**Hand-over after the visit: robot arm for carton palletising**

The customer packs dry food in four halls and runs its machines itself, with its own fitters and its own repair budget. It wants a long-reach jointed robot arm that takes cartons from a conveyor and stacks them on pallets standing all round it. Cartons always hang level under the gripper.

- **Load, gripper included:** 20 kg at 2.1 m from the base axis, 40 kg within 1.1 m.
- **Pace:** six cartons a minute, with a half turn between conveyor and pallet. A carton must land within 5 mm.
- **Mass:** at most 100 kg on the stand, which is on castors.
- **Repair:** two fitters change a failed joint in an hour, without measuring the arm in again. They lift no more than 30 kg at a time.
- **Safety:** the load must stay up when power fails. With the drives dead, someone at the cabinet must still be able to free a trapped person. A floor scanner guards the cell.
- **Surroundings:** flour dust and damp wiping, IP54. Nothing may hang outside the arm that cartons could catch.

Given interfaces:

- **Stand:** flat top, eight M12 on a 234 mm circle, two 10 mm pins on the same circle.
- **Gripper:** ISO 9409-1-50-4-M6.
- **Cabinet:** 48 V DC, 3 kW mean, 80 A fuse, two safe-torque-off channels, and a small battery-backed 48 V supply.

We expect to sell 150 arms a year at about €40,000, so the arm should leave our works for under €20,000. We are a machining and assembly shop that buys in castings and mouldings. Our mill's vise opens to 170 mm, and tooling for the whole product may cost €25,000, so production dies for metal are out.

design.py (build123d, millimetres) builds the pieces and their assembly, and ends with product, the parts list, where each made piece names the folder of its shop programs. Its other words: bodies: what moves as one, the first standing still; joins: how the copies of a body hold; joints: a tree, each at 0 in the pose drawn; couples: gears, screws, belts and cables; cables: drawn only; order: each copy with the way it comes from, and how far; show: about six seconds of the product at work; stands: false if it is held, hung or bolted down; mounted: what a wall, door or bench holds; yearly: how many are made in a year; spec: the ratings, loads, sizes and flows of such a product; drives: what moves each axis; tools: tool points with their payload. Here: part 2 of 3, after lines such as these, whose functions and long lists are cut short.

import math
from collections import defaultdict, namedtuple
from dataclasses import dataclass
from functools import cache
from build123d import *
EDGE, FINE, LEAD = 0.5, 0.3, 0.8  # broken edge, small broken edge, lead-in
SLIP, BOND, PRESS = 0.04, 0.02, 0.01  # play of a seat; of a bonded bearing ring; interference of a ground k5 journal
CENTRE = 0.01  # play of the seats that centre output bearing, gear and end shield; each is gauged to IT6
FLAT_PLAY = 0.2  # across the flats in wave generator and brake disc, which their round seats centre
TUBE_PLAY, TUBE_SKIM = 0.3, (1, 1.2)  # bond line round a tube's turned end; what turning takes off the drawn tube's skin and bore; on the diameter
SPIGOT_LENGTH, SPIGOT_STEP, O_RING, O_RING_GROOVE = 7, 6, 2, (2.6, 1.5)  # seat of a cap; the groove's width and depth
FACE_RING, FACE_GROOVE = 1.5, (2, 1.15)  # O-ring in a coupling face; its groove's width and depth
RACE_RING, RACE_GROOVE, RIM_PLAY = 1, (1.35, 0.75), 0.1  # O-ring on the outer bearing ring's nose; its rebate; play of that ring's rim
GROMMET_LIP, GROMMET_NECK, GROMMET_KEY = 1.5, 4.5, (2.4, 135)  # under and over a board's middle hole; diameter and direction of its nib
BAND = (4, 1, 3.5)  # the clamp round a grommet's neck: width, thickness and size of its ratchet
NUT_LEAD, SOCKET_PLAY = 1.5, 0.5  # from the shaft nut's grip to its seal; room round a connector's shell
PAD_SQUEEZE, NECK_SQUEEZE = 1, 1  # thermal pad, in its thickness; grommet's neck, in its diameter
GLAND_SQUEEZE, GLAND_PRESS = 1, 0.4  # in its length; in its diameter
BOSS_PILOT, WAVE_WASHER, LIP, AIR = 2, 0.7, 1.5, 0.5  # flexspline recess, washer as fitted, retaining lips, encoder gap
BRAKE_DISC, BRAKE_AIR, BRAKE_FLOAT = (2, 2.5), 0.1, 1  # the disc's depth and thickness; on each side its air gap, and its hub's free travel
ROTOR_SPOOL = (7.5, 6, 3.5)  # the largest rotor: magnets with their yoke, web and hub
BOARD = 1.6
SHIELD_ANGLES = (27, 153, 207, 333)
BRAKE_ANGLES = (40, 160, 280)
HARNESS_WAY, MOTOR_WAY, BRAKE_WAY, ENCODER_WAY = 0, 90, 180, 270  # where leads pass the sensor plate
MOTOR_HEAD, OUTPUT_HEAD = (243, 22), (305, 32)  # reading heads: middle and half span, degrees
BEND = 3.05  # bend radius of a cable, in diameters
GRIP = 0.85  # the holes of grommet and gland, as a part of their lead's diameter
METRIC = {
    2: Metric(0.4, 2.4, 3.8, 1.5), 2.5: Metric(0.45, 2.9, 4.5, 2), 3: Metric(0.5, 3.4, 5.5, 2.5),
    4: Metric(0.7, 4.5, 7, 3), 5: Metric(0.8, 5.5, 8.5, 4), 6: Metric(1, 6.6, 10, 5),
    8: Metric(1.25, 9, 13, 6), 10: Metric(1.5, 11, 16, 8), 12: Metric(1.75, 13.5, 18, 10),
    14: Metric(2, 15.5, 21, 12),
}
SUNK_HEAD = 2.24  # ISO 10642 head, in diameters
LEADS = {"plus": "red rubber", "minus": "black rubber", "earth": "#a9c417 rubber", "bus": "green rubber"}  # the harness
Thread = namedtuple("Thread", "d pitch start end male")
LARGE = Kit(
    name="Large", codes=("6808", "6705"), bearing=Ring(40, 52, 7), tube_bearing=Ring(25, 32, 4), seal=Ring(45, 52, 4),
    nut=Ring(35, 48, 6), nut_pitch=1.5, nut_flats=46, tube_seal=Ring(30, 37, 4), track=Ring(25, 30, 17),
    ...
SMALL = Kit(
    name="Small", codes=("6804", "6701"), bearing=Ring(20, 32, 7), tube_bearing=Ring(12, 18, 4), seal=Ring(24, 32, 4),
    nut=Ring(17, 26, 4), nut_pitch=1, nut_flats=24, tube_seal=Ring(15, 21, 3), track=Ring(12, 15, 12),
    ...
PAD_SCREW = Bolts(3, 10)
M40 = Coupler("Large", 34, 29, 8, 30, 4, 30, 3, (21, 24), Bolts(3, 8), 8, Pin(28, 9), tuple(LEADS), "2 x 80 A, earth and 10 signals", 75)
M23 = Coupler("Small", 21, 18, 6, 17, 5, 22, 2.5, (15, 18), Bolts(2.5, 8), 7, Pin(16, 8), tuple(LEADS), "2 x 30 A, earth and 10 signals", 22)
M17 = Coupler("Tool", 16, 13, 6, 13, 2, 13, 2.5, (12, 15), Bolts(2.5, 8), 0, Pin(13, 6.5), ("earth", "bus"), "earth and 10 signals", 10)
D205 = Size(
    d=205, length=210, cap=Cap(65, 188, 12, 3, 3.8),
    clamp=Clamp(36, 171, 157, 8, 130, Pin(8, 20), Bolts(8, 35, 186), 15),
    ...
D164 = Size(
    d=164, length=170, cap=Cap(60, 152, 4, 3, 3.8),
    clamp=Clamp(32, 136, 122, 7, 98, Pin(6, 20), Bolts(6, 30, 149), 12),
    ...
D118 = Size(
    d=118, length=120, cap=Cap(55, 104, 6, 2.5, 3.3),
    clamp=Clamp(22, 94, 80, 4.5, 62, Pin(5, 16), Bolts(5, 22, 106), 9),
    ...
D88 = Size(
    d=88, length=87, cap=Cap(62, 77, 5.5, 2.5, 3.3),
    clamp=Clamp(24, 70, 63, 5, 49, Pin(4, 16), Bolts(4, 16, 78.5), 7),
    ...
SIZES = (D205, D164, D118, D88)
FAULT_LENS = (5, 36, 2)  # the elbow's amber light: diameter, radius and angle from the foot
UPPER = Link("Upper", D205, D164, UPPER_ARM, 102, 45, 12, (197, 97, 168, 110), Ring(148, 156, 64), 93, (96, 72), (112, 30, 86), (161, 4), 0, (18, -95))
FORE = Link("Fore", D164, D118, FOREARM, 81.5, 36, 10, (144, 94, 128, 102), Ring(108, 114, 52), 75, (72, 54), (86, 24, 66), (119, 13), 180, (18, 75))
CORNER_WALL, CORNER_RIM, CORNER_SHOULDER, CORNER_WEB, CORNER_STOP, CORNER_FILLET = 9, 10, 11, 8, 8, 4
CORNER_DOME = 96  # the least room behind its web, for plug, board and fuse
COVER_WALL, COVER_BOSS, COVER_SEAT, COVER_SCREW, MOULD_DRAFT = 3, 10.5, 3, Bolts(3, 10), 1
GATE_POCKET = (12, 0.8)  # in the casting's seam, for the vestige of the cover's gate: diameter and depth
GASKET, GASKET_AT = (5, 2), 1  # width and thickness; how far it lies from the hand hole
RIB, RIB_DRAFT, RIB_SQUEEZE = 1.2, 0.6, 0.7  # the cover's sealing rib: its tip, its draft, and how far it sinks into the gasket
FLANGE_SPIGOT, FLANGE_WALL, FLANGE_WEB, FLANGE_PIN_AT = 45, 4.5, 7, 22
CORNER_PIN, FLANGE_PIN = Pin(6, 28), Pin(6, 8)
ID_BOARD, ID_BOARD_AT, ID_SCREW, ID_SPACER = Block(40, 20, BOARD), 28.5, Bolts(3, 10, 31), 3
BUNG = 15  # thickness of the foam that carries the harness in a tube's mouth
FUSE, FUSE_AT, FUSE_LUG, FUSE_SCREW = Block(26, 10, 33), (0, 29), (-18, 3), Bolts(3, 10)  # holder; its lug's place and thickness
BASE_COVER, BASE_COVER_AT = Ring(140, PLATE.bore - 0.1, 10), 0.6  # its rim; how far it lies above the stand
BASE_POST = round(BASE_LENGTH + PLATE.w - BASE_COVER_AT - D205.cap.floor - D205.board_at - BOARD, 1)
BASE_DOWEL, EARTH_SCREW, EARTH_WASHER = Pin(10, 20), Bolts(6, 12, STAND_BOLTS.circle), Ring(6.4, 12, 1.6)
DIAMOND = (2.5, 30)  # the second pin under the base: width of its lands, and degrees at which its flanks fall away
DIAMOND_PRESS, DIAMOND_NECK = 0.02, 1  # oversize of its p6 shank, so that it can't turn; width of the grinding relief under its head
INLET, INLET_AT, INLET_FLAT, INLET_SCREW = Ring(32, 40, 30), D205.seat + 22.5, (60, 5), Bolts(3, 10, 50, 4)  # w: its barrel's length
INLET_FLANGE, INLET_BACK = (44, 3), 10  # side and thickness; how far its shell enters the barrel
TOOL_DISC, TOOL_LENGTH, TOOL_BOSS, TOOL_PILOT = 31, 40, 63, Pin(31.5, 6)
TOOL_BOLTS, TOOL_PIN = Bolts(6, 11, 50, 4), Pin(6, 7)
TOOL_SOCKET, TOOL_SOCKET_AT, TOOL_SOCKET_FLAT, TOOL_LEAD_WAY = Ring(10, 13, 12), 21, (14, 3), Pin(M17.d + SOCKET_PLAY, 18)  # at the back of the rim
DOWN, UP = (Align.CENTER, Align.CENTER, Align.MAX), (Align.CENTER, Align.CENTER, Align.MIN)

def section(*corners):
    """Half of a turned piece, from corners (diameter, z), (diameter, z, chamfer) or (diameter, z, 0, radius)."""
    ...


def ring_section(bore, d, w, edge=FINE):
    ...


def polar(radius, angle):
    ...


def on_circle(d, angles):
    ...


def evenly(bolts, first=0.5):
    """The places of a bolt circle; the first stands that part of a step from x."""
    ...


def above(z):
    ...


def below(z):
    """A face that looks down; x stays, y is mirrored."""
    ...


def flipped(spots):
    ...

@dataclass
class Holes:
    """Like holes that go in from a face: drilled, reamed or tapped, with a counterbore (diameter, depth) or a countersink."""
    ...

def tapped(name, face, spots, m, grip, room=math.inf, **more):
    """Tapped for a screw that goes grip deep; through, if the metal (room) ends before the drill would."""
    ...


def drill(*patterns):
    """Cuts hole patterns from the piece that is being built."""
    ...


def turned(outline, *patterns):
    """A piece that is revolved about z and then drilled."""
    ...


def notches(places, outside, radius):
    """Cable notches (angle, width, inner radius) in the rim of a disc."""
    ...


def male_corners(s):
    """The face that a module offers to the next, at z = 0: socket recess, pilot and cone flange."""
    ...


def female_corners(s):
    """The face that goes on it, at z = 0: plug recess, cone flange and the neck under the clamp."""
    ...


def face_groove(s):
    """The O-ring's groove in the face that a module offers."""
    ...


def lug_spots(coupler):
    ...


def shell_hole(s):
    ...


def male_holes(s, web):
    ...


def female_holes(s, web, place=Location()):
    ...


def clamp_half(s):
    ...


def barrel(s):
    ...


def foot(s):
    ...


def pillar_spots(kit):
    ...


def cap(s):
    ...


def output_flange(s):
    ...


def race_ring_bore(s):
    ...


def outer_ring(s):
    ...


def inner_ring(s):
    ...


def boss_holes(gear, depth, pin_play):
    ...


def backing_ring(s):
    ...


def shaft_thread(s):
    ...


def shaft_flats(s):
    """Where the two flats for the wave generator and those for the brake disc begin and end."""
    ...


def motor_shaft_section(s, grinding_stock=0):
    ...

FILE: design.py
def motor_shaft(s):
    flats = s.kit.nut.bore
    with BuildPart() as part:
        revolve(motor_shaft_section(s), Axis.Z)
        for top, bottom in shaft_flats(s):
            with Locations(above(top)), PolarLocations(flats / 2, 2):
                Box(flats, flats, top - bottom, align=(Align.MIN, Align.CENTER, Align.MAX), mode=Mode.SUBTRACT)
    return part.part


def cam_sleeve_section(kit, grinding_stock=0):
    """The nut clamps the wave generator through it onto the front bearing's inner ring, and that onto the shaft's collar.

    The shaft seal runs on it, led on by a 20 degree cone."""
    bore, d, end = kit.bearing.bore - grinding_stock, kit.seal.bore + grinding_stock, -kit.seal.w - 3
    nose, face = kit.seal.bore - 0.8, grinding_stock / 2
    cone = (d - nose) / 2 / math.tan(math.radians(20))
    return section((bore, face, FINE + 2 * face), (nose, face), (d, face - cone), (d, end - face, LEAD + 2 * face), (bore, end - face, FINE + 2 * face))


def cam_sleeve(kit):
    return turned(cam_sleeve_section(kit))


def nut_thread(kit):
    return Thread(kit.nut.bore, kit.nut_pitch, NUT_LEAD, -kit.nut.w, False)


def shaft_nut_section(kit):
    """Clamps the wave generator. Its nose holds the seal that keeps the gear's grease out of the hollow shaft."""
    (bore, d, grip), seal = kit.nut, kit.tube_seal
    nose = NUT_LEAD + seal.w
    return section((bore, -grip, FINE), (d, -grip, FINE), (d, nose, FINE), (seal.d, nose, EDGE), (seal.d, NUT_LEAD), (bore, NUT_LEAD))


def shaft_nut(kit):
    with BuildPart() as part:
        revolve(shaft_nut_section(kit), Axis.Z)
        with PolarLocations(kit.nut_flats / 2, 2):
            Box(kit.nut.d, kit.nut.d, kit.nut.d, align=(Align.MIN, Align.CENTER, Align.MIN), mode=Mode.SUBTRACT)
    return part.part


def sensing_tube_start(s):
    return s.boss_at - s.kit.tube.w


def sensing_tube_section(s):
    """Polished tube, pressed into the output flange, which earths it. It carries the output's encoder ring, and the harness winds in it."""
    tube, seat, top = s.kit.tube, s.kit.tube_bearing.bore - BOND, sensing_tube_start(s)
    track, ring, end = top - s.track_end, top - s.output_ring_at, top - s.plate_at - s.kit.plate - 1
    return section((tube.bore, 0, EDGE), (seat, 0, FINE), (seat, track), (tube.d, track), (tube.d, ring), (seat, ring),
                   (seat, end, FINE), (tube.bore, end, EDGE))


def sensing_tube(s):
    return turned(sensing_tube_section(s))


def end_shield_section(s):
    """Its rim is its pilot."""
    kit, boss, rim = s.kit, s.kit.bearing.d + 5, s.shield_d - CENTRE
    front, lip = s.seat - s.rear_bearing_at + EDGE, LIP - kit.shield
    return section((kit.bearing.d + BOND, front, EDGE), (boss, front, FINE), (boss, 0), (rim, 0, EDGE),
                   (rim, -kit.shield, EDGE), (kit.bearing.d - 7, -kit.shield, FINE), (kit.bearing.d - 7, lip), (kit.bearing.d + BOND, lip))


def lead_radius(s):
    """Where the motor's leads leave its end winding, clear of the brake."""
    return max(s.kit.brake.d, s.motor.bore + 4) / 2 + s.kit.wires[1] / 2 + 1


def end_shield_notches(s):
    kit = s.kit
    return notches([(HARNESS_WAY, s.duct[0] + 4, kit.notch[1]), (MOTOR_WAY, 8 * kit.wires[1], lead_radius(s) - kit.wires[1])],
                   s.shield_d, 3.5)


def end_shield_holes(s):
    kit, rear = s.kit, below(-s.kit.shield)
    return [Holes("end shield screws", rear, on_circle(s.shield_bolts.circle, SHIELD_ANGLES), METRIC[s.shield_bolts.m].clear, kit.shield, through=True),
            tapped("pillars", rear, pillar_spots(kit), kit.pillar.m, kit.shield, kit.shield),
            tapped("brake screws", rear, flipped(on_circle(kit.brake_bolts.circle, BRAKE_ANGLES)), kit.brake_bolts.m, kit.shield, kit.shield)]


def end_shield(s):
    with BuildPart() as part:
        revolve(end_shield_section(s), Axis.Z)
        extrude(end_shield_notches(s), s.d, both=True, mode=Mode.SUBTRACT)
        drill(*end_shield_holes(s))
    return part.part


def heads(kit):
    """Each reading head: its name, inner and outer radius, thickness, middle and half span."""
    motor, output = kit.motor_ring, kit.output_ring
    return [("motor", motor.d / 2 - kit.head, motor.d / 2 + 7, output.w + AIR + kit.head, *MOTOR_HEAD),
            ("output", output.d / 2 - kit.head + EDGE, output.d / 2 + 7, kit.head, *OUTPUT_HEAD)]


def head_spots(head):
    _, _, outer, _, middle, span = head
    return [polar(outer - 3.5, middle + side * 0.6 * span) for side in (-1, 1)]


def sensor_plate_section(kit):
    seat, lip, depth = kit.tube_bearing.d + BOND, kit.tube_bearing.d - 2, kit.tube_bearing.w
    return section((seat, 0, FINE), (kit.board.d, 0, EDGE), (kit.board.d, -kit.plate, EDGE), (lip, -kit.plate, FINE), (lip, -depth), (seat, -depth))


def sensor_plate_notches(kit):
    return notches([(way, *kit.notch) for way in sorted({HARNESS_WAY, MOTOR_WAY, ENCODER_WAY, kit.seats["brake"].angle})], kit.board.d, 2.2)


def sensor_plate_holes(kit):
    return [Holes("pillars", above(0), pillar_spots(kit), METRIC[kit.pillar.m].clear, kit.plate, through=True),
            tapped("reading heads", above(0), [spot for head in heads(kit) for spot in head_spots(head)], kit.head_screws[0].m, kit.plate, kit.plate),
            *[tapped("board screws", above(0), kit.pad_screws, PAD_SCREW.m, kit.plate, kit.plate)] * bool(kit.pad_screws)]


def sensor_plate(kit):
    with BuildPart() as part:
        revolve(sensor_plate_section(kit), Axis.Z)
        extrude(sensor_plate_notches(kit), -kit.plate, mode=Mode.SUBTRACT)
        drill(*sensor_plate_holes(kit))
    return part.part


def pillar_length(kit):
    return kit.brake.w + kit.motor_ring.w + kit.output_ring.w + kit.head + 3 * AIR


def stud_depth(kit):
    """In the end shield."""
    return math.floor(kit.shield - 0.1)


def post_stud(kit):
    return math.ceil(BOARD + kit.spacer + kit.plate + 1.5 * kit.pillar.m)


def pillar_section(kit):
    return section((0, 0), (kit.pillar_d, 0, FINE), (kit.pillar_d, pillar_length(kit), FINE), (0, pillar_length(kit)))


def pillar_flats(kit):
    """Across, and their length from the top."""
    return kit.pillar_d - 1, 1.5 * kit.pillar.m


def pillar_holes(kit):
    m = kit.pillar.m
    return [tapped("stud", below(0), [(0, 0)], m, kit.stud.length - stud_depth(kit)),
            tapped("post", above(pillar_length(kit)), [(0, 0)], m, post_stud(kit) - BOARD - kit.spacer - kit.plate)]


def pillar(kit):
    """Bare aluminium, set in thermal paste: carries the sensor plate, and leads heat and earth from it to the end shield."""
    across, length = pillar_flats(kit)
    with BuildPart() as part:
        revolve(pillar_section(kit), Axis.Z)
        with Locations(above(pillar_length(kit))), PolarLocations(across / 2, 2):
            Box(across, across, length, align=(Align.MIN, Align.CENTER, Align.MAX), mode=Mode.SUBTRACT)
        drill(*pillar_holes(kit))
    return part.part


def grommet_seat(kit):
    """A board's middle hole, with the notch that keeps the grommet from turning; as the board lies."""
    nib, angle = GROMMET_KEY
    with BuildSketch() as sketch:
        Circle(kit.board.bore / 2)
        with PolarLocations(kit.board.bore / 2, 1, -angle):
            Circle(nib / 2)
    return sketch.sketch


def board_hole(m):
    return m + (0.3 if m > 3 else 0.2)


def seat_spot(seat, offset=0):
    """Where a plug, or one of its poles, lies in the drive."""
    return tuple(Vector(seat.radius, seat.aside + offset).rotate(Axis.Z, seat.angle))[:2]


def pole_offsets(plug):
    return [(k - (plug.poles - 1) / 2) * plug.pitch for k in range(plug.poles)]


def drive_board(kit):
    """Servo drive: bridge, gate drivers, current sensing, controller, bus node and brake switches."""
    with BuildPart() as part:
        with BuildSketch():
            Circle(kit.board.d / 2)
            add(grommet_seat(kit), mode=Mode.SUBTRACT)
            if kit.board_notches:
                add(notches([(-way, *notch) for way, notch in kit.board_notches.items()], kit.board.d, 2), mode=Mode.SUBTRACT)
            with Locations(pillar_spots(kit)):
                Circle(board_hole(kit.pillar.m) / 2, mode=Mode.SUBTRACT)
            if kit.pad_screws:
                with Locations(flipped(kit.pad_screws)):
                    Circle(board_hole(PAD_SCREW.m) / 2, mode=Mode.SUBTRACT)
            for seat in kit.seats.values():
                if (plug := kit.plugs[seat.kind]).hole:
                    with Locations(flipped([seat_spot(seat, offset) for offset in pole_offsets(plug)])):
                        Circle(plug.hole / 2, mode=Mode.SUBTRACT)
        extrude(amount=BOARD)
    return part.part


# ---------------------------------------------------------------- links
def seam_plane(link):
    """The 45 degree seam; x runs from the drive's side to the tube's."""
    return Plane(Vector(-1, 0, -1).normalized() * link.seam, (1, 0, -1), (-1, 0, -1))


@cache
def corner_skin(link, inset=0):
    """The outside of corner and cover together: a leg at the drive, a quarter bend and a collar round the tube."""
    r, (edge_d, edge_at, end_d, end_at) = link.radius - inset, link.collar
    with BuildPart() as part:
        with BuildSketch(above(link.bend)):
            Circle(r)
            split(bisect_by=Plane.YZ.offset(link.bend), keep=Keep.BOTTOM)
        revolve(axis=Axis((link.bend, 0, link.bend), (0, -1, 0)), revolution_arc=90)
        with Locations(above(link.bend)):
            Cylinder(r, link.face - link.bend, align=UP)
        with BuildSketch(Plane.XZ):
            Polygon((link.bend, 0), (link.bend, r), (edge_at, edge_d / 2 - inset), (end_at, end_d / 2 - inset), (end_at, 0), align=None)
        revolve(axis=Axis.X)
    return part.part


@cache
def corner_room(link):
    """What the core leaves hollow: the room, the hand hole and the way into the tube."""
    seam, ceiling = seam_plane(link), link.face - CORNER_SHOULDER
    with BuildPart() as part:
        with Locations(above(ceiling)):
            Cylinder(link.radius - CORNER_WALL, 2 * link.radius, align=DOWN)
        split(bisect_by=Plane.YZ.offset(link.tube.w - CORNER_STOP), keep=Keep.BOTTOM)
        fillet(part.faces().sort_by(Axis.Z)[-1].edges() + part.faces().sort_by(Axis.X)[-1].edges().filter_by(Axis.Z), CORNER_FILLET)
        split(bisect_by=seam.offset(-CORNER_RIM), keep=Keep.BOTTOM)
        dome, web = max(link.before.clamp.pilot - 20, CORNER_DOME), link.plane - link.before.kit.plug_depth - CORNER_WEB
        revolve(section((0, ceiling - 5), (dome, ceiling - 5), (dome, web, 0, CORNER_FILLET), (0, web)), Axis.Z)
        with BuildSketch(seam.offset(-CORNER_RIM - 1)):
            Ellipse(*link.opening)
        extrude(amount=5 * CORNER_RIM)
        with Locations(Plane.YZ.offset(link.tube.w - CORNER_STOP - 1)):
            Cylinder(link.tube.bore / 2, link.radius, align=UP)
    return part.part


def corner_coupling(link):
    """Where the corner's coupling face lies; z points into the corner."""
    return below(link.plane).location


def corner_flange_section(link):
    s = link.before
    return section((0, s.kit.plug_depth), *female_corners(s), (0, s.plane))


def shoulder_break(link):
    """What the lathe takes off the edge beside the clamp."""
    d = 2 * link.radius
    return section((d - 2 * LEAD, link.face), (d + 2 * LEAD, link.face), (d + 2 * LEAD, link.face - 2 * LEAD))


def cover_spots(link):
    along, across, side = link.cover_screws
    return [(x, y) for x in (-along, along) for y in (-across, across)] + [(0, -side), (0, side)]


def has_fuse(link):
    """Where the harness steps down to thinner wires."""
    return link.after.kit.amps < link.before.kit.amps


def web_back(link):
    """Behind the corner's web, under the cover."""
    return below(link.plane - link.before.kit.plug_depth - CORNER_WEB).location


def fuse_place(link):
    return web_back(link) * Pos(*FUSE_AT)


def id_board_spots():
    return on_circle(ID_SCREW.circle, (0, 180))


def id_board_place(link):
    return web_back(link) * Rot(0, 0, 180) * Pos(0, ID_BOARD_AT, ID_SPACER)


def corner_holes(link):
    floor, lug = above(link.plane - link.before.kit.plug_depth), (fuse_place(link) * Pos(FUSE_LUG[0], 0)).position
    fuse = [tapped("fuse holder", floor, [(lug.X, lug.Y)], FUSE_SCREW.m, CORNER_WEB, CORNER_WEB)] if has_fuse(link) else []
    return [*female_holes(link.before, CORNER_WEB, corner_coupling(link)), *fuse,
            tapped("identity board", floor, [(x, ID_BOARD_AT) for x, _ in id_board_spots()], ID_SCREW.m, CORNER_WEB, CORNER_WEB),
            Holes("plug hole", floor, [(0, 0)], shell_hole(link.before), CORNER_WEB + 1, through=True),
            Holes("tube pin", above(link.face), [(link.pin_at, 0)], CORNER_PIN.d, link.face - link.tube.bore / 2, through=True),
            tapped("cover screws", seam_plane(link), cover_spots(link), COVER_SCREW.m, COVER_SCREW.length - COVER_SEAT)]


def gate_pocket(link):
    return Holes("pocket under the cover's gate", seam_plane(link), [link.gate], *GATE_POCKET)


def corner(link):
    socket, end = link.skin + TUBE_PLAY, link.collar[3]
    with BuildPart() as part:
        add(corner_skin(link))
        split(bisect_by=seam_plane(link), keep=Keep.BOTTOM)
        revolve(corner_flange_section(link).moved(corner_coupling(link)), Axis.Z)
        revolve(shoulder_break(link), Axis.Z, mode=Mode.SUBTRACT)
        add(corner_room(link), mode=Mode.SUBTRACT)
        with BuildSketch(Plane.XZ):
            Polygon((link.tube.w, 0), (link.tube.w, socket / 2), (end - 1, socket / 2), (end, socket / 2 + 1), (end, 0), align=None)
        revolve(axis=Axis.X, mode=Mode.SUBTRACT)
        drill(*corner_holes(link), gate_pocket(link))
    return part.part


def cover_dome(link, inset=0):
    """The cover's outside, or its inside, standing on the seam at z = 0."""
    with BuildPart() as part:
        add(seam_plane(link).to_local_coords(corner_skin(link, inset)))
        split(bisect_by=Plane.XY, keep=Keep.TOP)
    return part.part


def cover_cones(link, d, z):
    """Drafted cones of diameter d at height z, one at each screw."""
    with BuildPart() as part:
        with Locations(above(z)), Locations(cover_spots(link)):
            Cone(d / 2, d / 2 + link.radius * math.tan(math.radians(MOULD_DRAFT)), link.radius, align=UP)
    return part.part


def cover_wells(link):
    return cover_cones(link, METRIC[COVER_SCREW.m].head + 1, COVER_SEAT)


def oval(link, offset):
    """Four arcs that run round the hand hole at this distance."""
    a, b = link.opening
    slant = math.hypot(a, b)
    end, side = (slant * (slant - a + b) / (2 * a), slant * (slant + a - b) / (2 * b))
    x, y, _ = Vector(a - end, 0) + Vector(a - end, side - b).normalized() * (end + offset)
    with BuildSketch() as sketch:
        with BuildLine():
            for way in (1, -1):
                ThreePointArc((way * x, -way * y), (way * (a + offset), 0), (way * x, way * y))
                ThreePointArc((way * x, way * y), (0, way * (b + offset)), (-way * x, way * y))
        make_face()
    return sketch.sketch


def cover_gasket(link):
    """Closed-cell EPDM sponge, self-adhesive underneath. It lies inside the ring of screws."""
    width, thickness = GASKET
    with BuildPart() as part:
        with BuildSketch():
            add(oval(link, GASKET_AT + width))
            add(oval(link, GASKET_AT), mode=Mode.SUBTRACT)
        extrude(amount=thickness)
    return part.part


def cover_rib(link):
    """Presses the gasket, while rim and bosses stand on the casting."""
    middle, tip = GASKET_AT + GASKET[0] / 2, above(GASKET[1] - RIB_SQUEEZE)
    with BuildPart() as part:
        extrude(tip * oval(link, middle + RIB / 2), link.radius, (0, 0, 1), taper=-RIB_DRAFT)
        extrude(tip * oval(link, middle - RIB / 2), link.radius, (0, 0, 1), taper=RIB_DRAFT, mode=Mode.SUBTRACT)
    return part.part


def corner_cover(link):
    with BuildPart() as room:
        add(cover_dome(link, COVER_WALL))
        add(cover_cones(link, COVER_BOSS, 0), mode=Mode.SUBTRACT)
        add(cover_rib(link), mode=Mode.SUBTRACT)
    with BuildPart() as part:
        add(cover_dome(link))
        add([room.part, cover_wells(link)], mode=Mode.SUBTRACT)
        drill(Holes("screws", above(COVER_SEAT), cover_spots(link), METRIC[COVER_SCREW.m].clear + 0.3, COVER_SEAT))
    return part.part


def side_hole(name, radius, z, angle, d, depth, kind="drilled"):
    """One radial hole through a wall."""
    return Holes(name, Plane((*polar(radius, angle), z), (0, 0, 1), (*polar(1, angle), 0)), [(0, 0)], d, depth, kind, True)


def tube_holes(link):
    """The pins that clock the tube in its corner and on its flange; x points at the drive before. The first is a spring pin, which also earths it."""
    r, wall = link.tube.d / 2, (link.tube.d - link.tube.bore) / 2
    return [side_hole("corner pin", r, link.pin_at - link.tube.w, 0, CORNER_PIN.d, wall + 1),
            side_hole("flange pin", r, link.tube_length - FLANGE_PIN_AT, link.flange_pin, FLANGE_PIN.d + 0.2, wall + 1)]


def tube_section(link):
    """Drawn tube, turned true where it is bonded: outside in the corner, inside on the flange."""
    (bore, d, _), end = link.tube, link.tube_length
    bored = end - FLANGE_SPIGOT - 1
    return section((bore, 0), (link.skin, 0, EDGE), (link.skin, link.lap), (d, link.lap + EDGE), (d, end), (link.seat, end, EDGE),
                   (link.seat, bored), (bore, bored - 1))


def tube(link):
    return turned(tube_section(link), *tube_holes(link))


def tube_flange_section(link):
    s, (collar, thick) = link.after, link.flange
    spigot, shoulder, web = link.seat - TUBE_PLAY, -s.plane - thick, -s.kit.socket_depth - FLANGE_WEB
    inside, end = link.tube.bore - 2 * FLANGE_WALL, shoulder - FLANGE_SPIGOT
    back = min(web, -s.plane - FLANGE_WALL)
    cable = shell_hole(s)
    return section((cable, -s.kit.socket_depth, EDGE), *male_corners(s), (s.clamp.neck, -s.plane), (collar, -s.plane, EDGE), (collar, shoulder, 1),
                   (spigot, shoulder), (spigot, end, 1), (inside, end, EDGE), (inside, back, 0, 2), (cable, back))


def flange_back(link):
    return -link.after.kit.socket_depth - FLANGE_WEB


def tube_flange_holes(link):
    s = link.after
    return [*male_holes(s, FLANGE_WEB),
            side_hole("tube pin", link.seat / 2, -s.plane - link.flange[1] - FLANGE_PIN_AT, 90 + link.flange_pin, FLANGE_PIN.d, FLANGE_WALL + 1.5, "reamed")]


def tube_flange(link):
    with BuildPart() as part:
        revolve(tube_flange_section(link), Axis.Z)
        extrude(face_groove(link.after), FACE_GROOVE[1], (0, 0, -1), mode=Mode.SUBTRACT)
        drill(*tube_flange_holes(link))
    return part.part


def make_identity_board():
    """Tells the controller which link this is."""
    with BuildPart() as part:
        with BuildSketch():
            RectangleRounded(ID_BOARD.length, ID_BOARD.width, 2)
            with Locations(id_board_spots()):
                Circle(board_hole(ID_SCREW.m) / 2, mode=Mode.SUBTRACT)
        extrude(amount=BOARD)
    return part.part


def tool_flange_section():
    s, pilot = D88, TOOL_LENGTH - TOOL_PILOT.length
    return section((0, s.kit.plug_depth), *female_corners(s), (s.d, s.plane, EDGE), (s.d, TOOL_DISC, 3), (TOOL_BOSS, TOOL_DISC),
                   (TOOL_BOSS, TOOL_LENGTH, EDGE), (TOOL_PILOT.d, TOOL_LENGTH, EDGE), (TOOL_PILOT.d, pilot), (0, pilot))


def tool_flange_holes():
    face = above(TOOL_LENGTH)
    return [*female_holes(D88, TOOL_DISC), Holes("way of the lead", below(D88.kit.plug_depth), [(0, 0)], *TOOL_LEAD_WAY),
            Holes("tool screws", face, evenly(TOOL_BOLTS), TOOL_BOLTS.m, TOOL_BOLTS.length, "tapped"),
            Holes("tool pin", face, on_circle(TOOL_BOLTS.circle, [0]), TOOL_PIN.d, TOOL_PIN.length, "reamed")]


def tool_socket_holes():
    rim = Plane((0, -D88.d / 2, TOOL_SOCKET_AT), (1, 0, 0), (0, -1, 0))
    flat, m = rim.offset(-TOOL_SOCKET_FLAT[1]), TOOL_SOCKET.bore
    return [Holes("socket flat", rim, [(0, 0)], *TOOL_SOCKET_FLAT),
            Holes("socket lead", flat, [(0, 0)], m - METRIC[m].pitch, D88.d / 2 - TOOL_SOCKET_FLAT[1]),
            tapped("tool socket", flat, [(0, 0)], m, TOOL_SOCKET.w)]


def make_tool_flange():
    return turned(tool_flange_section(), *tool_flange_holes(), *tool_socket_holes())


# ---------------------------------------------------------------- each made piece in its size
def make_d205_barrel():
    return barrel(D205)


def make_d205_foot():
    return foot(D205)


def make_d205_cap():
    return cap(D205)


def make_d205_clamp_half():
    return clamp_half(D205)


def make_d205_output_flange():
    return output_flange(D205)


def make_d205_outer_ring():
    return outer_ring(D205)


def make_d205_inner_ring():
    return inner_ring(D205)


def make_d205_backing_ring():
    return backing_ring(D205)


def make_d205_motor_shaft():
    return motor_shaft(D205)


def make_d205_sensing_tube():
    return sensing_tube(D205)


def make_d205_end_shield():
    return end_shield(D205)


def make_d164_barrel():
    return barrel(D164)


def make_d164_foot():
    return foot(D164)


def make_d164_cap():
    return cap(D164)


def make_d164_clamp_half():
    return clamp_half(D164)


def make_d164_output_flange():
    return output_flange(D164)


def make_d164_outer_ring():
    return outer_ring(D164)


def make_d164_inner_ring():
    return inner_ring(D164)


def make_d164_backing_ring():
    return backing_ring(D164)


def make_d164_motor_shaft():
    return motor_shaft(D164)


def make_d164_sensing_tube():
    return sensing_tube(D164)


def make_d164_end_shield():
    return end_shield(D164)


def make_d118_barrel():
    return barrel(D118)


def make_d118_foot():
    return foot(D118)


def make_d118_cap():
    return cap(D118)


def make_d118_clamp_half():
    return clamp_half(D118)


def make_d118_output_flange():
    return output_flange(D118)


def make_d118_outer_ring():
    return outer_ring(D118)


def make_d118_inner_ring():
    return inner_ring(D118)


def make_d118_motor_shaft():
    return motor_shaft(D118)


def make_d118_sensing_tube():
    return sensing_tube(D118)


def make_d118_end_shield():
    return end_shield(D118)


def make_d88_barrel():
    return barrel(D88)


def make_d88_foot():
    return foot(D88)


def make_d88_cap():
    return cap(D88)


def make_d88_clamp_half():
    return clamp_half(D88)


def make_d88_output_flange():
    return output_flange(D88)


def make_d88_outer_ring():
    return outer_ring(D88)


def make_d88_inner_ring():
    return inner_ring(D88)


def make_d88_motor_shaft():
    return motor_shaft(D88)


def make_d88_sensing_tube():
    return sensing_tube(D88)


def make_d88_end_shield():
    return end_shield(D88)


def make_large_sensor_plate():
    return sensor_plate(LARGE)


def make_large_drive_board():
    return drive_board(LARGE)


def make_large_shaft_nut():
    return shaft_nut(LARGE)


def make_large_cam_sleeve():
    return cam_sleeve(LARGE)


def make_large_pillar():
    return pillar(LARGE)


def make_small_sensor_plate():
    return sensor_plate(SMALL)


def make_small_drive_board():
    return drive_board(SMALL)


def make_small_shaft_nut():
    return shaft_nut(SMALL)


def make_small_cam_sleeve():
    return cam_sleeve(SMALL)


def make_small_pillar():
    return pillar(SMALL)


def make_upper_corner():
    return corner(UPPER)


def make_upper_corner_cover():
    return corner_cover(UPPER)


def make_upper_cover_gasket():
    return cover_gasket(UPPER)


def make_upper_tube():
    return tube(UPPER)


def make_upper_tube_flange():
    return tube_flange(UPPER)


def make_fore_corner():
    return corner(FORE)


def make_fore_corner_cover():
    return corner_cover(FORE)


def make_fore_cover_gasket():
    return cover_gasket(FORE)


def make_fore_tube():
    return tube(FORE)


def make_fore_tube_flange():
    return tube_flange(FORE)


# ---------------------------------------------------------------- bought parts; a ring's front face lies at z = 0
def hexagon(flats):
    with BuildSketch() as sketch:
        RegularPolygon(flats / 2, 6, major_radius=False)
    return sketch.sketch


def two_flats(d, flats):
    """A bore that a shaft with two flats drives."""
    with BuildSketch() as sketch:
        Circle(d / 2)
        Rectangle(flats + FLAT_PLAY, 2 * d, mode=Mode.INTERSECT)
    return sketch.sketch


def cap_screw(m, length):
    """ISO 4762."""
    size, tip = METRIC[m], min(0.12 * m, 0.6)
    with BuildPart() as part:
        revolve(section((0, m), (size.head, m, 0.1 * m), (size.head, 0), (m, 0), (m, -length, tip), (0, -length)), Axis.Z)
        extrude(above(m) * hexagon(size.key), -0.55 * m, mode=Mode.SUBTRACT)
    return part.part


def sunk_screw(m, length):
    """ISO 10642."""
    head = SUNK_HEAD * m
    with BuildPart() as part:
        revolve(section((0, 0), (head, 0), (m, (m - head) / 2), (m, -length, 0.1 * m), (0, -length)), Axis.Z)
        extrude(hexagon(round(4 * m / 3) / 2), -0.44 * m, mode=Mode.SUBTRACT)
    return part.part


def set_screw(m, length):
    """ISO 4026."""
    with BuildPart() as part:
        revolve(section((0, 0), (m, 0), (m, -length, 0.12 * m), (0, -length)), Axis.Z)
        extrude(hexagon(m / 2), -0.4 * length, mode=Mode.SUBTRACT)
    return part.part


def dowel(d, length):
    """ISO 2338."""
    return turned(section((0, 0), (d, 0, 0.1 * d), (d, length, 0.1 * d), (0, length)))


def diamond_pin(d, length):
    """A round shank to press in; the head above it is relieved, and bears along x alone."""
    (land, flank), shank, neck, head = DIAMOND, d + DIAMOND_PRESS, d - DIAMOND_NECK, length / 2
    reach = d / 2 + land / 2 / math.tan(math.radians(flank))
    with BuildPart() as part:
        revolve(section((0, 0), (shank, 0, 0.1 * d), (shank, head - DIAMOND_NECK), (neck, head - DIAMOND_NECK), (neck, head), (d, head),
                        (d, length, 0.1 * d), (0, length)), Axis.Z)
        with BuildSketch(above(head)):
            Circle(d)
            Polygon(*[(way * x, way * y) for way in (1, -1) for x, y in ((reach, 0), (0, reach * math.tan(math.radians(flank))))], align=None, mode=Mode.SUBTRACT)
        extrude(amount=length, mode=Mode.SUBTRACT)
    return part.part


def slotted_pin(d, length):
    """ISO 8752, as it sits in its hole; its slit has closed."""
    return turned(section((0.6 * d, 0), (d, 0, 0.1 * d), (d, length, 0.1 * d), (0.6 * d, length)))


def sleeve(bore, d, w):
    return turned(section((bore, 0), (d, 0), (d, w), (bore, w)))


def spacer(kit):
    return sleeve(kit.pillar.m + 0.2, kit.post_flats, kit.spacer)


def thermal_pad(kit):
    """At its free thickness. Leads the bridge's heat from the board's vias into the sensor plate."""
    with BuildPart() as part:
        Box(kit.pad.length, kit.pad.width, kit.spacer + PAD_SQUEEZE, align=UP)
    return part.part


def wave_washer(kit):
    """Flat, at its fitted height."""
    return sleeve(kit.bearing.d - 6, kit.bearing.d - 1, WAVE_WASHER)


def encoder_ring(ring, screw):
    """The code track lies on the rear face; the steel hub in front of it screens it from the brake."""
    return turned(ring_section(*ring), side_hole("set screw", ring.d / 2, -ring.w / 2, 0, screw.m, (ring.d - ring.bore) / 2 + 1))


def seal_track(track):
    """A needle bearing's inner ring, hardened and plunge-ground, with a lead-in for the seal."""
    bore, d, w = track
    return turned(section((bore, 0, FINE), (d, 0, FINE), (d, 1.2 - w), (d - 0.8, -w), (bore, -w, FINE)))


def ball_bearing_ring(bearing, outer):
    """One ring of a sealed ball bearing, standing on z = 0; the outer takes the balls and seals."""
    land = bearing.bore + round(0.32 * (bearing.d - bearing.bore), 1)
    if outer:
        return turned(section((land + 0.2, 0), (bearing.d, 0, FINE), (bearing.d, bearing.w, FINE), (land + 0.2, bearing.w)))
    return turned(section((bearing.bore, 0, FINE), (land, 0), (land, bearing.w), (bearing.bore, bearing.w, FINE)))


def roller_bearing_ring(race, outer):
    """One ring of a crossed roller bearing, with its V raceway."""
    way = 1 if outer else -1
    track, seat, roller = (race.bore + race.d) / 2 + 0.1 * way, race.d if outer else race.bore, race.w / 4
    return turned(section((seat, 0, EDGE), (track, 0), (track, roller - race.w / 2), (track + 2 * way * roller, -race.w / 2),
                          (track, -roller - race.w / 2), (track, -race.w), (seat, -race.w, EDGE)))


def lip_seal(seal):
    """Radial shaft seal, open toward -z, where the grease is; its lip presses 0.15 into the shaft."""
    wall = (seal.d - seal.bore) / 4
    return turned(section((seal.d, 0, FINE), (seal.d, -seal.w, FINE), (seal.d - wall, -seal.w), (seal.d - wall, -seal.w / 3),
                          (seal.bore + 1.5 * wall, -seal.w / 3), (seal.bore + wall, -0.8 * seal.w),
                          (seal.bore - 0.3, -0.7 * seal.w), (seal.bore + wall / 2, 0)))


def o_ring_bore(spigot):
    return round(spigot - 2 * O_RING_GROOVE[1])


def o_ring(bore, cord):
    with BuildPart() as part:
        Torus((bore + cord) / 2, cord / 2)
    return part.part


def lead_d(kit, lead):
    return kit.wires[2 if lead == "bus" else 0]


def strand_spot(kit, lead, turn=0):
    return polar(kit.lay.radius, kit.lay.angles[lead] + turn)


def lead_holes(kit, leads, sense=1):
    with BuildSketch() as sketch:
        for lead in leads:
            x, y = strand_spot(kit, lead)
            with Locations((x, sense * y)):
                Circle(GRIP * lead_d(kit, lead) / 2)
    return sketch.sketch


def lanes(kit, leads):
    """Where each lead lies across a flat bundle."""
    widths = [lead_d(kit, lead) + 0.1 for lead in leads]
    return {lead: sum(widths[:k]) + (widths[k] - sum(widths)) / 2 for k, lead in enumerate(leads)}


def grommet(kit):
    """Split, so that it goes round the leads. With its clamp it holds the fixed end of the harness's helix."""
    lip, neck = kit.board.bore + 2 * GROMMET_LIP, kit.board.bore + NECK_SQUEEZE
    with BuildPart() as part:
        extrude(grommet_seat(kit), BOARD, (0, 0, 1))
        revolve(section((0, -GROMMET_LIP), (lip, -GROMMET_LIP, EDGE), (lip, 0), (0, 0)), Axis.Z)
        revolve(section((0, BOARD), (neck, BOARD), (neck, BOARD + GROMMET_NECK, EDGE), (0, BOARD + GROMMET_NECK)), Axis.Z)
        extrude(lead_holes(kit, LEADS, -1), lip, both=True, mode=Mode.SUBTRACT)
    return part.part

def harness_clamp(kit):
    """Drawn shut round the grommet's neck."""
    (width, thickness, ratchet), r = BAND, kit.board.bore / 2
    with BuildPart() as part:
        with BuildSketch():
            Circle(r + thickness)
            with PolarLocations(r + ratchet / 2, 1, -GROMMET_KEY[1]):
                RectangleRounded(ratchet, ratchet + thickness, EDGE)
            Circle(r, mode=Mode.SUBTRACT)
        extrude(amount=width)
    return part.part


def gland(s):
    """At its free size. The socket's screws squeeze it in its seat, and it holds the turning end of the helix, so that no twist reaches the crimps."""
    d, length = s.coupler.gland.d + GLAND_PRESS, s.coupler.gland.length
    with BuildPart() as part:
        revolve(section((0, 0), (d, 0, EDGE), (d, length + GLAND_SQUEEZE, EDGE), (0, length + GLAND_SQUEEZE)), Axis.Z)
        extrude(lead_holes(s.kit, s.coupler.leads), d, both=True, mode=Mode.SUBTRACT)
    return part.part


def bung(link):
    """Takes the harness's weight off the identity board's plugs."""
    wire, _, bus, _ = link.after.kit.wires
    with BuildPart() as part:
        with BuildSketch():
            Circle(link.tube.bore / 2)
            SlotOverall(3 * wire + bus + 0.4, max(wire, bus), rotation=90, mode=Mode.SUBTRACT)
        extrude(amount=BUNG)
    return part.part


def fuse_holder():
    at, thick = FUSE_LUG
    with BuildPart() as part:
        Box(*FUSE, align=UP)
        fillet(part.edges().filter_by(Axis.Z), 1.5)
        with BuildSketch():
            SlotCenterPoint((at / 2, 0), (at, 0), FUSE.width - 2)
        extrude(amount=thick)
        drill(Holes("screw", above(thick), [(at, 0)], METRIC[FUSE_SCREW.m].clear, thick))
    return part.part


def stator(motor):
    """Laminated stack between its two potted end windings."""
    head, bore, d = (motor.length - motor.stack) / 2, motor.bore + 4, motor.d - 3
    return turned(section((bore, 0, 0, 1), (d, 0, 0, 1), (d, -head), (motor.d, -head, FINE), (motor.d, -head - motor.stack), (d, -head - motor.stack),
                          (d, -motor.length, 0, 1), (bore, -motor.length, 0, 1), (bore, -head - motor.stack), (motor.bore, -head - motor.stack),
                          (motor.bore, -head), (bore, -head)))


def rotor(motor):
    """A ring of magnets on their yoke; where that stands far off the shaft, a web joins it to a hub."""
    bore, d, length, (rim, web, hub) = motor.rotor_bore, motor.bore - 1.2, motor.stack + 2, ROTOR_SPOOL
    with BuildPart() as part:
        revolve(ring_section(bore, d, length), Axis.Z)
        if (inner := bore + 2 * hub) < (outer := d - 2 * rim):
            for face, floor in ((0, (web - length) / 2), (-length, -(web + length) / 2)):
                revolve(section((inner, face), (outer, face), (outer, floor, 0, 2), (inner, floor, 0, 2)), Axis.Z, mode=Mode.SUBTRACT)
    return part.part


def circular_spline(gear):
    bolts = gear.spline_bolts
    return turned(ring_section(gear.cup + 1.3, gear.d, gear.w, EDGE), Holes("screws", above(0), evenly(bolts), METRIC[bolts.m].clear, gear.w))


def flexspline(gear):
    """The cup, from its boss to its toothed rim."""
    boss, inside, end = gear.boss, gear.cup - 2 * gear.wall, 1 - gear.length
    outline = section((boss.bore, 0, FINE), (boss.d, 0, EDGE), (boss.d, gear.wall - boss.w), (gear.cup, gear.wall - boss.w, 0, 2),
                      (gear.cup, end + gear.w), (gear.cup + 1.2, end + gear.w - 1), (gear.cup + 1.2, end), (inside, end),
                      (inside, -boss.w, 0, 2 - gear.wall), (boss.bore, -boss.w, FINE))
    return turned(outline, *boss_holes(gear, boss.w, 0))


def wave_generator(s):
    """The solid cam in its thin ball bearing."""
    gear, d = s.gear, s.gear.cup - 2 * s.gear.wall - 0.1
    with BuildPart() as part:
        revolve(section((0, 0), (0.82 * d, 0), (0.82 * d, -1), (0.94 * d, -1), (0.94 * d, 0), (d, 0, FINE), (d, -gear.w, FINE), (0.94 * d, -gear.w),
                        (0.94 * d, 1 - gear.w), (0.82 * d, 1 - gear.w), (0.82 * d, -gear.w), (0, -gear.w)), Axis.Z)
        extrude(two_flats(s.kit.hub, s.kit.nut.bore), -gear.w, mode=Mode.SUBTRACT)
    return part.part


def brake_disc_d(kit):
    return kit.brake_bolts.circle - 2.5 * kit.brake_bolts.m


def brake_body(kit):
    """Coil, springs, armature and counter plate, round the friction disc."""
    brake, slot = kit.brake, brake_disc_d(kit) + 1
    plate, armature = BRAKE_AIR - BRAKE_DISC[0], -sum(BRAKE_DISC) - BRAKE_AIR
    outline = section((brake.bore, 0), (brake.d, 0, FINE), (brake.d, -brake.w, FINE), (brake.bore, -brake.w), (brake.bore, armature),
                      (slot, armature), (slot, plate), (brake.bore, plate))
    return turned(outline, Holes("screws", above(0), on_circle(kit.brake_bolts.circle, BRAKE_ANGLES), METRIC[kit.brake_bolts.m].clear, brake.w))


def brake_disc(kit):
    """Slides on the shaft's flats, so that the armature can press it onto the counter plate."""
    hub, disc, near, far = kit.brake.bore - 1.5, brake_disc_d(kit), -BRAKE_DISC[0], -sum(BRAKE_DISC)
    front, rear = LIP + WAVE_WASHER - EDGE - BRAKE_FLOAT, BRAKE_FLOAT - kit.brake.w - AIR
    with BuildPart() as part:
        revolve(section((0, front), (hub, front), (hub, near), (disc, near), (disc, far), (hub, far), (hub, rear), (0, rear)), Axis.Z)
        extrude(two_flats(kit.hub, kit.nut.bore), 2 * kit.brake.w, both=True, mode=Mode.SUBTRACT)
    return part.part


def reading_head(kit, which):
    """Stands on z = 0, as it lies round the drive's axis."""
    _, inner, outer, thick, middle, span = head = heads(kit)[which]
    with BuildPart() as part:
        revolve(section((2 * inner, 0), (2 * outer, 0), (2 * outer, thick), (2 * inner, thick)).rotate(Axis.Z, middle - span), Axis.Z, 2 * span)
        drill(Holes("screws", above(thick), head_spots(head), METRIC[kit.head_screws[which].m].clear, thick))
    return part.part


def post(kit, length):
    """Hexagon spacer from the board to the cap; its stud points down from z = 0."""
    m = kit.pillar.m
    with BuildPart() as part:
        extrude(hexagon(kit.post_flats), length)
        Cylinder(m / 2, post_stud(kit), align=DOWN)
        drill(Holes("socket", above(length), [(0, 0)], m, kit.pillar.length - 1))
    return part.part


def board_plug(plug):
    """A keyed board socket with its plug in it."""
    with BuildPart() as part:
        if plug.poles == 1:
            Cylinder(plug.width / 2, plug.height, align=UP)
            split(bisect_by=Plane.XZ.offset(0.4 * plug.width), keep=Keep.BOTTOM)
        else:
            Box(plug.width, plug.length, plug.height, align=UP)
            chamfer(part.edges().filter_by(Axis.Z).group_by(Axis.X)[-1], plug.width / 4)
    return part.part


def connector(s, socket):
    """Half of a coupling's power and data connector. Its lugs stand on z = 0; the crimps lie in the shell behind them, and the nose has a key."""
    c, kit = s.coupler, s.kit
    back, front = (kit.socket_depth - c.back, kit.socket_depth + c.front) if socket else (kit.plug_depth - c.plug_back, kit.plug_depth - c.front - FINE)
    nose, play = c.nose + 0.2 * socket, 0.2 * socket
    with BuildPart() as part:
        revolve(section((0, back), (c.d, back, FINE), (c.d, front, FINE), (0, front)), Axis.Z)
        with BuildSketch():
            with Locations(((c.lugs[0] - c.lugs[1]) / 2, 0)):
                SlotCenterToCenter(sum(c.lugs), METRIC[c.screw.m].head + 1.5)
        extrude(amount=c.lug)
        if socket:
            mouth = [(nose, front - c.engagement), (nose, front - FINE), (nose + 2 * FINE, front), (0, front)]
            revolve(section((0, front - c.engagement), *mouth), Axis.Z, mode=Mode.SUBTRACT)
        else:
            revolve(section((0, front), (nose, front), (nose, front + c.engagement, LEAD), (0, front + c.engagement)), Axis.Z)
        with Locations((c.nose / 2, 0, front)):
            Box(1.2 + play, 2 + play, c.engagement - LEAD, align=DOWN if socket else UP, mode=Mode.SUBTRACT if socket else Mode.ADD)
        drill(Holes("screws", above(c.lug), lug_spots(c), METRIC[c.screw.m].clear, c.lug))
    return part.part


def lens(d, floor):
    """A light guide, bonded into a cap from within up to its collar."""
    return turned(section((0, -floor), (d - SLIP, -floor, 0.2), (d - SLIP, 0), (d + 2, 0), (d + 2, 0.6), (0, 0.6)))


def inlet():
    (side, thick), stub = INLET_FLANGE, INLET.bore - 0.2
    with BuildPart() as part:
        with BuildSketch():
            RectangleRounded(side, side, 3)
        extrude(amount=thick)
        revolve(section((0, -INLET_BACK), (stub, -INLET_BACK), (stub, 0), (INLET.d, 0), (INLET.d, INLET.w, 1), (stub + 2, INLET.w), (stub + 2, 18), (0, 18)), Axis.Z)
        drill(Holes("screws", above(thick), evenly(INLET_SCREW), METRIC[INLET_SCREW.m].clear, thick))
    return part.part


def tool_socket():
    bore, d, length = TOOL_SOCKET
    return turned(section((0, -length), (bore, -length, FINE), (bore, 0), (d, 0), (d, 2), (7, 2), (7, -5), (0, -5)))


# ---------------------------------------------------------------- the parts list
BRIGHT, SATIN, MATTE, PAINT = "#cfcdd2 anodised aluminium", "#c6c2c6 anodised aluminium", "#b9b5b9 anodised aluminium", "#aaa6aa paint"
BARE = "aluminium"  # inside, where heat and earth pass
AL6061, AL7075 = "aluminium 6061-T6", "aluminium 7075-T6"
pieces = {}


def threads(*listed):
    return [{"male": t.male, "d": t.d, "pitch": t.pitch, "from": [0, 0, t.start], "to": [0, 0, t.end]} for t in listed]


def made(name, material, finish, *listed):
    pieces[name] = {"folder": name.lower().replace(" ", "_"), "material": material, "finish": finish}
    if listed:
        pieces[name]["threads"] = threads(*listed)


def bought(name, what, finish, grams=None, *listed, **more):
    pieces[name] = {"bought": what, "finish": finish, **more}
    if grams:
        pieces[name]["grams"] = grams
    if listed:
        pieces[name]["threads"] = threads(*listed)


def standard(name, what, finish="blackened steel"):
    bought(name, what, finish)
    return name


def screw(bolts):
    return standard(f"Screw M{bolts.m}x{bolts.length}", f"ISO4762 M{bolts.m}x{bolts.length}")


def countersunk(bolts):
    return standard(f"Countersunk screw M{bolts.m}x{bolts.length}", f"ISO10642 M{bolts.m}x{bolts.length}")


def grub(bolts):
    return standard(f"Set screw M{bolts.m}x{bolts.length}", f"ISO4026 M{bolts.m}x{bolts.length}")


def pin(size):
    return standard(f"Dowel {size.d}x{size.length}", f"ISO2338 {size.d}x{size.length}", "steel")


def spring_pin(size):
    bought(name := f"Spring pin {size.d}x{size.length}", f"slotted spring pin ISO 8752 {size.d} x {size.length}", "blackened steel", material="spring steel")
    return name


def bought_o_ring(name, bore, cord):
    bought(name, f"ORING {bore}x{cord}", "black rubber", material="rubber NBR")


def bought_post(name, kit, length):
    m, stud = kit.pillar.m, post_stud(kit)
    bought(name, f"hexagon spacer M{m} x {length:g}, male-female, stud {stud}", "zinc steel", round(length * kit.post_flats ** 2 / 170),
           Thread(m, METRIC[m].pitch, 0, -stud, True), Thread(m, METRIC[m].pitch, length, length - kit.pillar.length + 1, False))


PLUG_KINDS = ("power", "motor", "bus", "signal")
for s in SIZES:
    n, gear, motor = s.name, s.gear, s.motor
    made(f"{n} barrel", AL6061, BRIGHT)
    made(f"{n} foot", AL6061, MATTE)
    made(f"{n} cap", AL6061, MATTE)
    made(f"{n} clamp half", AL7075, BRIGHT)
    made(f"{n} output flange", AL7075, BRIGHT)
    made(f"{n} outer ring", AL7075, BRIGHT)
    made(f"{n} inner ring", AL7075, BRIGHT)
    if gear.backing:
        made(f"{n} backing ring", "alloy steel 42CrMo4", "blackened steel")
    made(f"{n} motor shaft", "alloy steel 42CrMo4", "blackened steel", shaft_thread(s))
    made(f"{n} sensing tube", "stainless steel 304", "stainless steel")
    made(f"{n} end shield", AL6061, BARE)
    what = f"frameless motor {motor.d} x {motor.length}, 48 V {motor.watts} W, {motor.newton_metres} Nm, {motor.rpm} rpm, with thermistor"
    bought(f"{n} stator", what, "copper", motor.grams[0])
    bought(f"{n} rotor", what, "dark grey steel", motor.grams[1])
    for part, grams in zip(("circular spline", "flexspline", "wave generator"), gear.grams):
        bought(f"{n} {part}", f"strain wave reducer set, high-torque cup type with a solid cam bored {s.kit.hub} H5, size {gear.size}, {gear.ratio}:1",
               "steel", grams)
    for part, share in (("inner", 0.45), ("outer", 0.55)):
        bought(f"{n} output bearing {part}", "crossed roller bearing {} x {} x {}".format(*s.race), "steel", round(share * s.race_grams))
    bought(f"{n} output seal", "radial shaft seal {} x {} x {}".format(*s.seal), "black rubber", material="rubber NBR")
    for part, grams in (("body", 640), ("disc", 90)):
        bought(f"{n} brake {part}", f"spring-applied hollow-shaft brake, 48 V, {s.brake_torque} Nm", "dark grey steel", grams if s.kit is LARGE else grams / 5)
    bought_o_ring(f"{n} O-ring", o_ring_bore(s.spigot), O_RING)
    bought_o_ring(f"{n} coupling O-ring", s.clamp.neck, FACE_RING)
    bought_o_ring(f"{n} gear O-ring", race_ring_bore(s), RACE_RING)
    bought_post(f"{n} cap post", s.kit, s.post)
for c, shell in ((M40, "M40"), (M23, "M23"), (M17, "M17")):
    for part in ("socket", "plug"):
        what = f"keyed hybrid {part}, floating {shell} insert with crimp contacts, {c.contacts}, in a metal shell that is tied to earth"
        bought(f"{c.name} coupling {part}", what, "nickel", c.grams)
    bought(f"{c.name} gland", f"split gland insert for {len(c.leads)} leads, for a {c.gland.d} x {c.gland.length:g} seat", "black rubber", material="rubber NBR")
for kit, scale_g in ((LARGE, 1), (SMALL, 0.2)):
    n, m = kit.name, kit.pillar.m
    made(f"{n} sensor plate", AL6061, BARE)
    made(f"{n} pillar", AL6061, BARE)
    made(f"{n} cam sleeve", "alloy steel 42CrMo4", "steel")
    made(f"{n} drive board", "FR4", "green")
    made(f"{n} shaft nut", "alloy steel 42CrMo4", "blackened steel", nut_thread(kit))
    for part in ("inner", "outer"):
        bought(f"{n} motor bearing {part}", "ball bearing {}-2RS C3, {} x {} x {}".format(kit.codes[0], *kit.bearing), "steel", 16 if kit is LARGE else 9)
        bought(f"{n} tube bearing {part}", "ball bearing {}-2Z, {} x {} x {}".format(kit.codes[1], *kit.tube_bearing), "steel", 3.5 if kit is LARGE else 1.5)
    bought(f"{n} shaft seal", "radial shaft seal {} x {} x {}".format(*kit.seal), "black rubber", material="rubber FKM")
    bought(f"{n} tube seal", "radial shaft seal {} x {} x {}".format(*kit.tube_seal), "black rubber", material="rubber FKM")
    bought(f"{n} seal track", "hardened inner ring for shaft seals, {} x {} x {}, 60 HRC, plunge-ground".format(*kit.track), "steel", 28 * scale_g)
    bought(f"{n} grommet", f"split grommet for four leads, in a {kit.board.bore} mm hole", "black rubber", material="silicone")
    bought(f"{n} harness clamp", f"releasable ratchet band clamp, {kit.board.bore} mm, {BAND[0]} wide", "white plastic", material="PA6")
    bought(f"{n} wave washer", f"wave spring washer for a {kit.bearing.d} mm bearing, 2 mm free", "blackened steel", 2 * scale_g, material="spring steel")
    for part, ring, bolts, counts in zip(("motor", "output"), (kit.motor_ring, kit.output_ring), kit.set_screws, ("", "multi-turn, count kept without power, ")):
        bought(f"{n} {part} encoder ring", "magnetic absolute encoder ring on a steel hub, {} x {} x {}".format(*ring), "black",
               round((ring.d ** 2 - ring.bore ** 2) * ring.w / 200),
               threads=[{"male": False, "d": bolts.m, "pitch": METRIC[bolts.m].pitch, "from": [ring.d / 2, 0, -ring.w / 2], "to": [ring.bore / 2, 0, -ring.w / 2]}])
        bought(f"{n} {part} encoder head", f"absolute encoder reading head for a {ring.d} mm ring, 19 bit, {counts}3.3 V", "green plastic", 4 * scale_g)
    bought(f"{n} spacer", f"spacer sleeve M{m} x {kit.spacer}", "aluminium", 0.3)
    bought(f"{n} thermal pad", f"ultra-soft self-adhesive thermal gap pad, 6 W/mK, {kit.spacer + PAD_SQUEEZE} mm",
           "#8fa7c9 rubber", 20 * scale_g, material="silicone")
    for kind, plug in zip(PLUG_KINDS, kit.plugs):
        bought(f"{n} {kind} plug", f"keyed {plug.poles}-pole board connector with {'side-entry ' * bool(plug.entry)}plug, {n.lower()}, {plug.amps} A",
               "yellow plastic" if plug.hole else "white plastic", round(plug.length * plug.width * plug.height / 400, 1) if plug.hole else 0.5)
    bought(f"{n} status lens", f"light guide {kit.lens} mm", "white plastic", 0.5, material="PC")
for link in (UPPER, FORE):
    made(f"{link.name} corner", "aluminium A356", BRIGHT.replace("anodised ", ""))  # A356-T6: quenched and aged at the foundry
    made(f"{link.name} corner cover", "ABS", PAINT)
    made(f"{link.name} cover gasket", "foam", "black foam")
    made(f"{link.name} tube", AL6061, SATIN)
    made(f"{link.name} tube flange", AL6061, BRIGHT)
    bought(f"{link.name} harness bung", f"slit foam bung for a {link.tube.bore} mm tube", "dark grey foam", 6, material="foam")
made("Base barrel", AL6061, BRIGHT)
made("Mounting plate", "mild steel S235", "zinc steel")
made("Base cover", AL6061, MATTE)
made("Tool flange", AL7075, BRIGHT)
made("Identity board", "FR4", "green")
bought_o_ring("Base O-ring", o_ring_bore(BASE_COVER.d), O_RING)
bought_post("Base post", LARGE, BASE_POST)
bought("Diamond pin", "diamond locating pin {} x {}, hardened and ground, with a p6 shank and an h6 head".format(*BASE_DOWEL), "steel", 10)
bought("Fuse holder", f"holder with mini blade fuse, 58 V {SMALL.amps} A", "black plastic", 8)
bought("Fault lens", f"light guide {FAULT_LENS[0]} mm", "#e0904a plastic", 0.2, material="PC")
bought("Supply socket", f"M40 hybrid panel socket, {M40.contacts}, in a metal shell that is tied to earth", "nickel", 130)
bought("Tool socket", "round panel socket, 8-pole, screw-in", "nickel", 6, Thread(TOOL_SOCKET.bore, METRIC[TOOL_SOCKET.bore].pitch, 0, -TOOL_SOCKET.w, True))
standard("Earth washer", f"ISO7089 M{EARTH_SCREW.m}", "zinc steel")

# ---------------------------------------------------------------- where each copy lies, and in which order it is fitted
# Screws are grade 12.9 (countersunk: 10.9). They and the shaft nuts go in with a sealing thread locker, which
# is no join here; clamp and corner cover screws have a nylon patch instead. Each foot and the base are bedded in flange sealant
# "press": dowels are m6 in H7 holes, and spring pins and shaft seals have their maker's oversize; all are drawn at their nominal size
# Base and feet: each pair of pins is pressed into the barrel, and slips into plate or foot. The diamond pin's shank is drawn with its oversize.
# The barrel is warmed to take the front motor bearing, so that the solid cam runs within 0.02 of the circular spline.
# "glue": epoxy on stators, rotors and tubes, silicone on bungs; elsewhere a retaining compound that a puller or mild heat breaks.
# "solder": a board's socket is soldered, and its plug, which pulls out, is one piece with it
# A drive's harnesses are finished and tested with their connectors, and threaded from the coupling faces, lead by lead. Each lead has a plug of its
# own that passes sensing tube, encoder rings and board, so that board, sensor plate and brake come off over them once the grommet is out.
# A link's leads are drawn in from its far socket, and their crimp contacts then snap into the corner's plug.
# The seats of the connectors' lugs and of the end shield, and the holes of pins and screws, are masked in anodising, as they carry earth.
# The flexspline is set on its pilot, its spring pins are driven through it, and only then its screws are tightened.
# The motor shaft is turned slowly while the greased flexspline slides onto its cam, and the mesh is checked for even run-out.
# Each finished drive is set on a gauge by the dowels of its foot and its output, and its board stores that zero.
placed, bodies, joins, order, cables = defaultdict(list), defaultdict(list, base=[]), [], [], []
joints, couples, drives = [], [], []
FRONT, REAR, SIDE = (0, 0, 1), (0, 0, -1), (1, 0, 0)


def point(frame, *at):
    return (frame * Pos(*at)).position


def direction(frame, way):
    return [round(v, 6) for v in point(frame, *way) - frame.position]


def deep(depth):
    return Pos(0, 0, -depth)


class Group:
    """Pieces that are put together on the bench. Places and ways are given in the group's frame."""

    def __init__(self, name, frame, body, travel):
        self.name, self.frame, self.body, self.travel, self.steps = name, frame, body, travel, []

    def step(self, names, way, travel=None):
        self.steps.append({"put": names, "from": direction(self.frame, way), "travel": travel or self.travel} if self.steps else {"put": names})

    def copy(self, piece, place, body=None):
        placed[piece].append(self.frame * place)
        bodies[body or self.body].append(name := f"{piece}-{len(placed[piece])}")
        return name

    def put(self, piece, places, way=FRONT, body=None, join=None, travel=None):
        """One copy or a list of them; join is (the other copy, how)."""
        names = [self.copy(piece, place, body) for place in (places if isinstance(places, list) else [places])]
        self.step(names, way, travel)
        joins.extend([name, *join] for name in names if join)
        return names[0]

    def unit(self, piece, place, way, parts):
        """The parts of a bought unit, each (its name, its body), in one step."""
        names = [self.copy(f"{piece} {part}", place, body) for part, body in parts]
        self.step(names, way)
        return names

    def take(self, group, way, travel=None):
        order.append({"group": group.name, "steps": group.steps})
        self.step([f"@{group.name}"], way, travel)


def rounded_run(d, corners):
    """Points and directions along straight runs with rounded corners."""
    corners = [Vector(corner) for corner in corners]
    ways = [(b - a).normalized() for a, b in zip(corners, corners[1:])]
    through = [(corners[0], ways[0])]
    for corner, before, after in zip(corners[1:], ways, ways[1:]):
        lead = BEND * d * math.tan(math.radians(before.get_angle(after)) / 2)
        through += [(corner - before * lead, before), (corner + after * lead, after)]
    return through + [(corners[-1], ways[-1])]


def lay_cable(d, finish, frame, *runs):
    """Each run is a body and the points and directions that lie on it."""
    cables.append({"d": d, "finish": finish, "through": [[body, [round(v, 2) for v in point(frame, *at)], [round(v, 4) for v in direction(frame, way)]]
                                                         for body, run in runs for at, way in run]})


def cable(d, finish, frame, corners, body):
    lay_cable(d, finish, frame, (body, rounded_run(d, corners)))
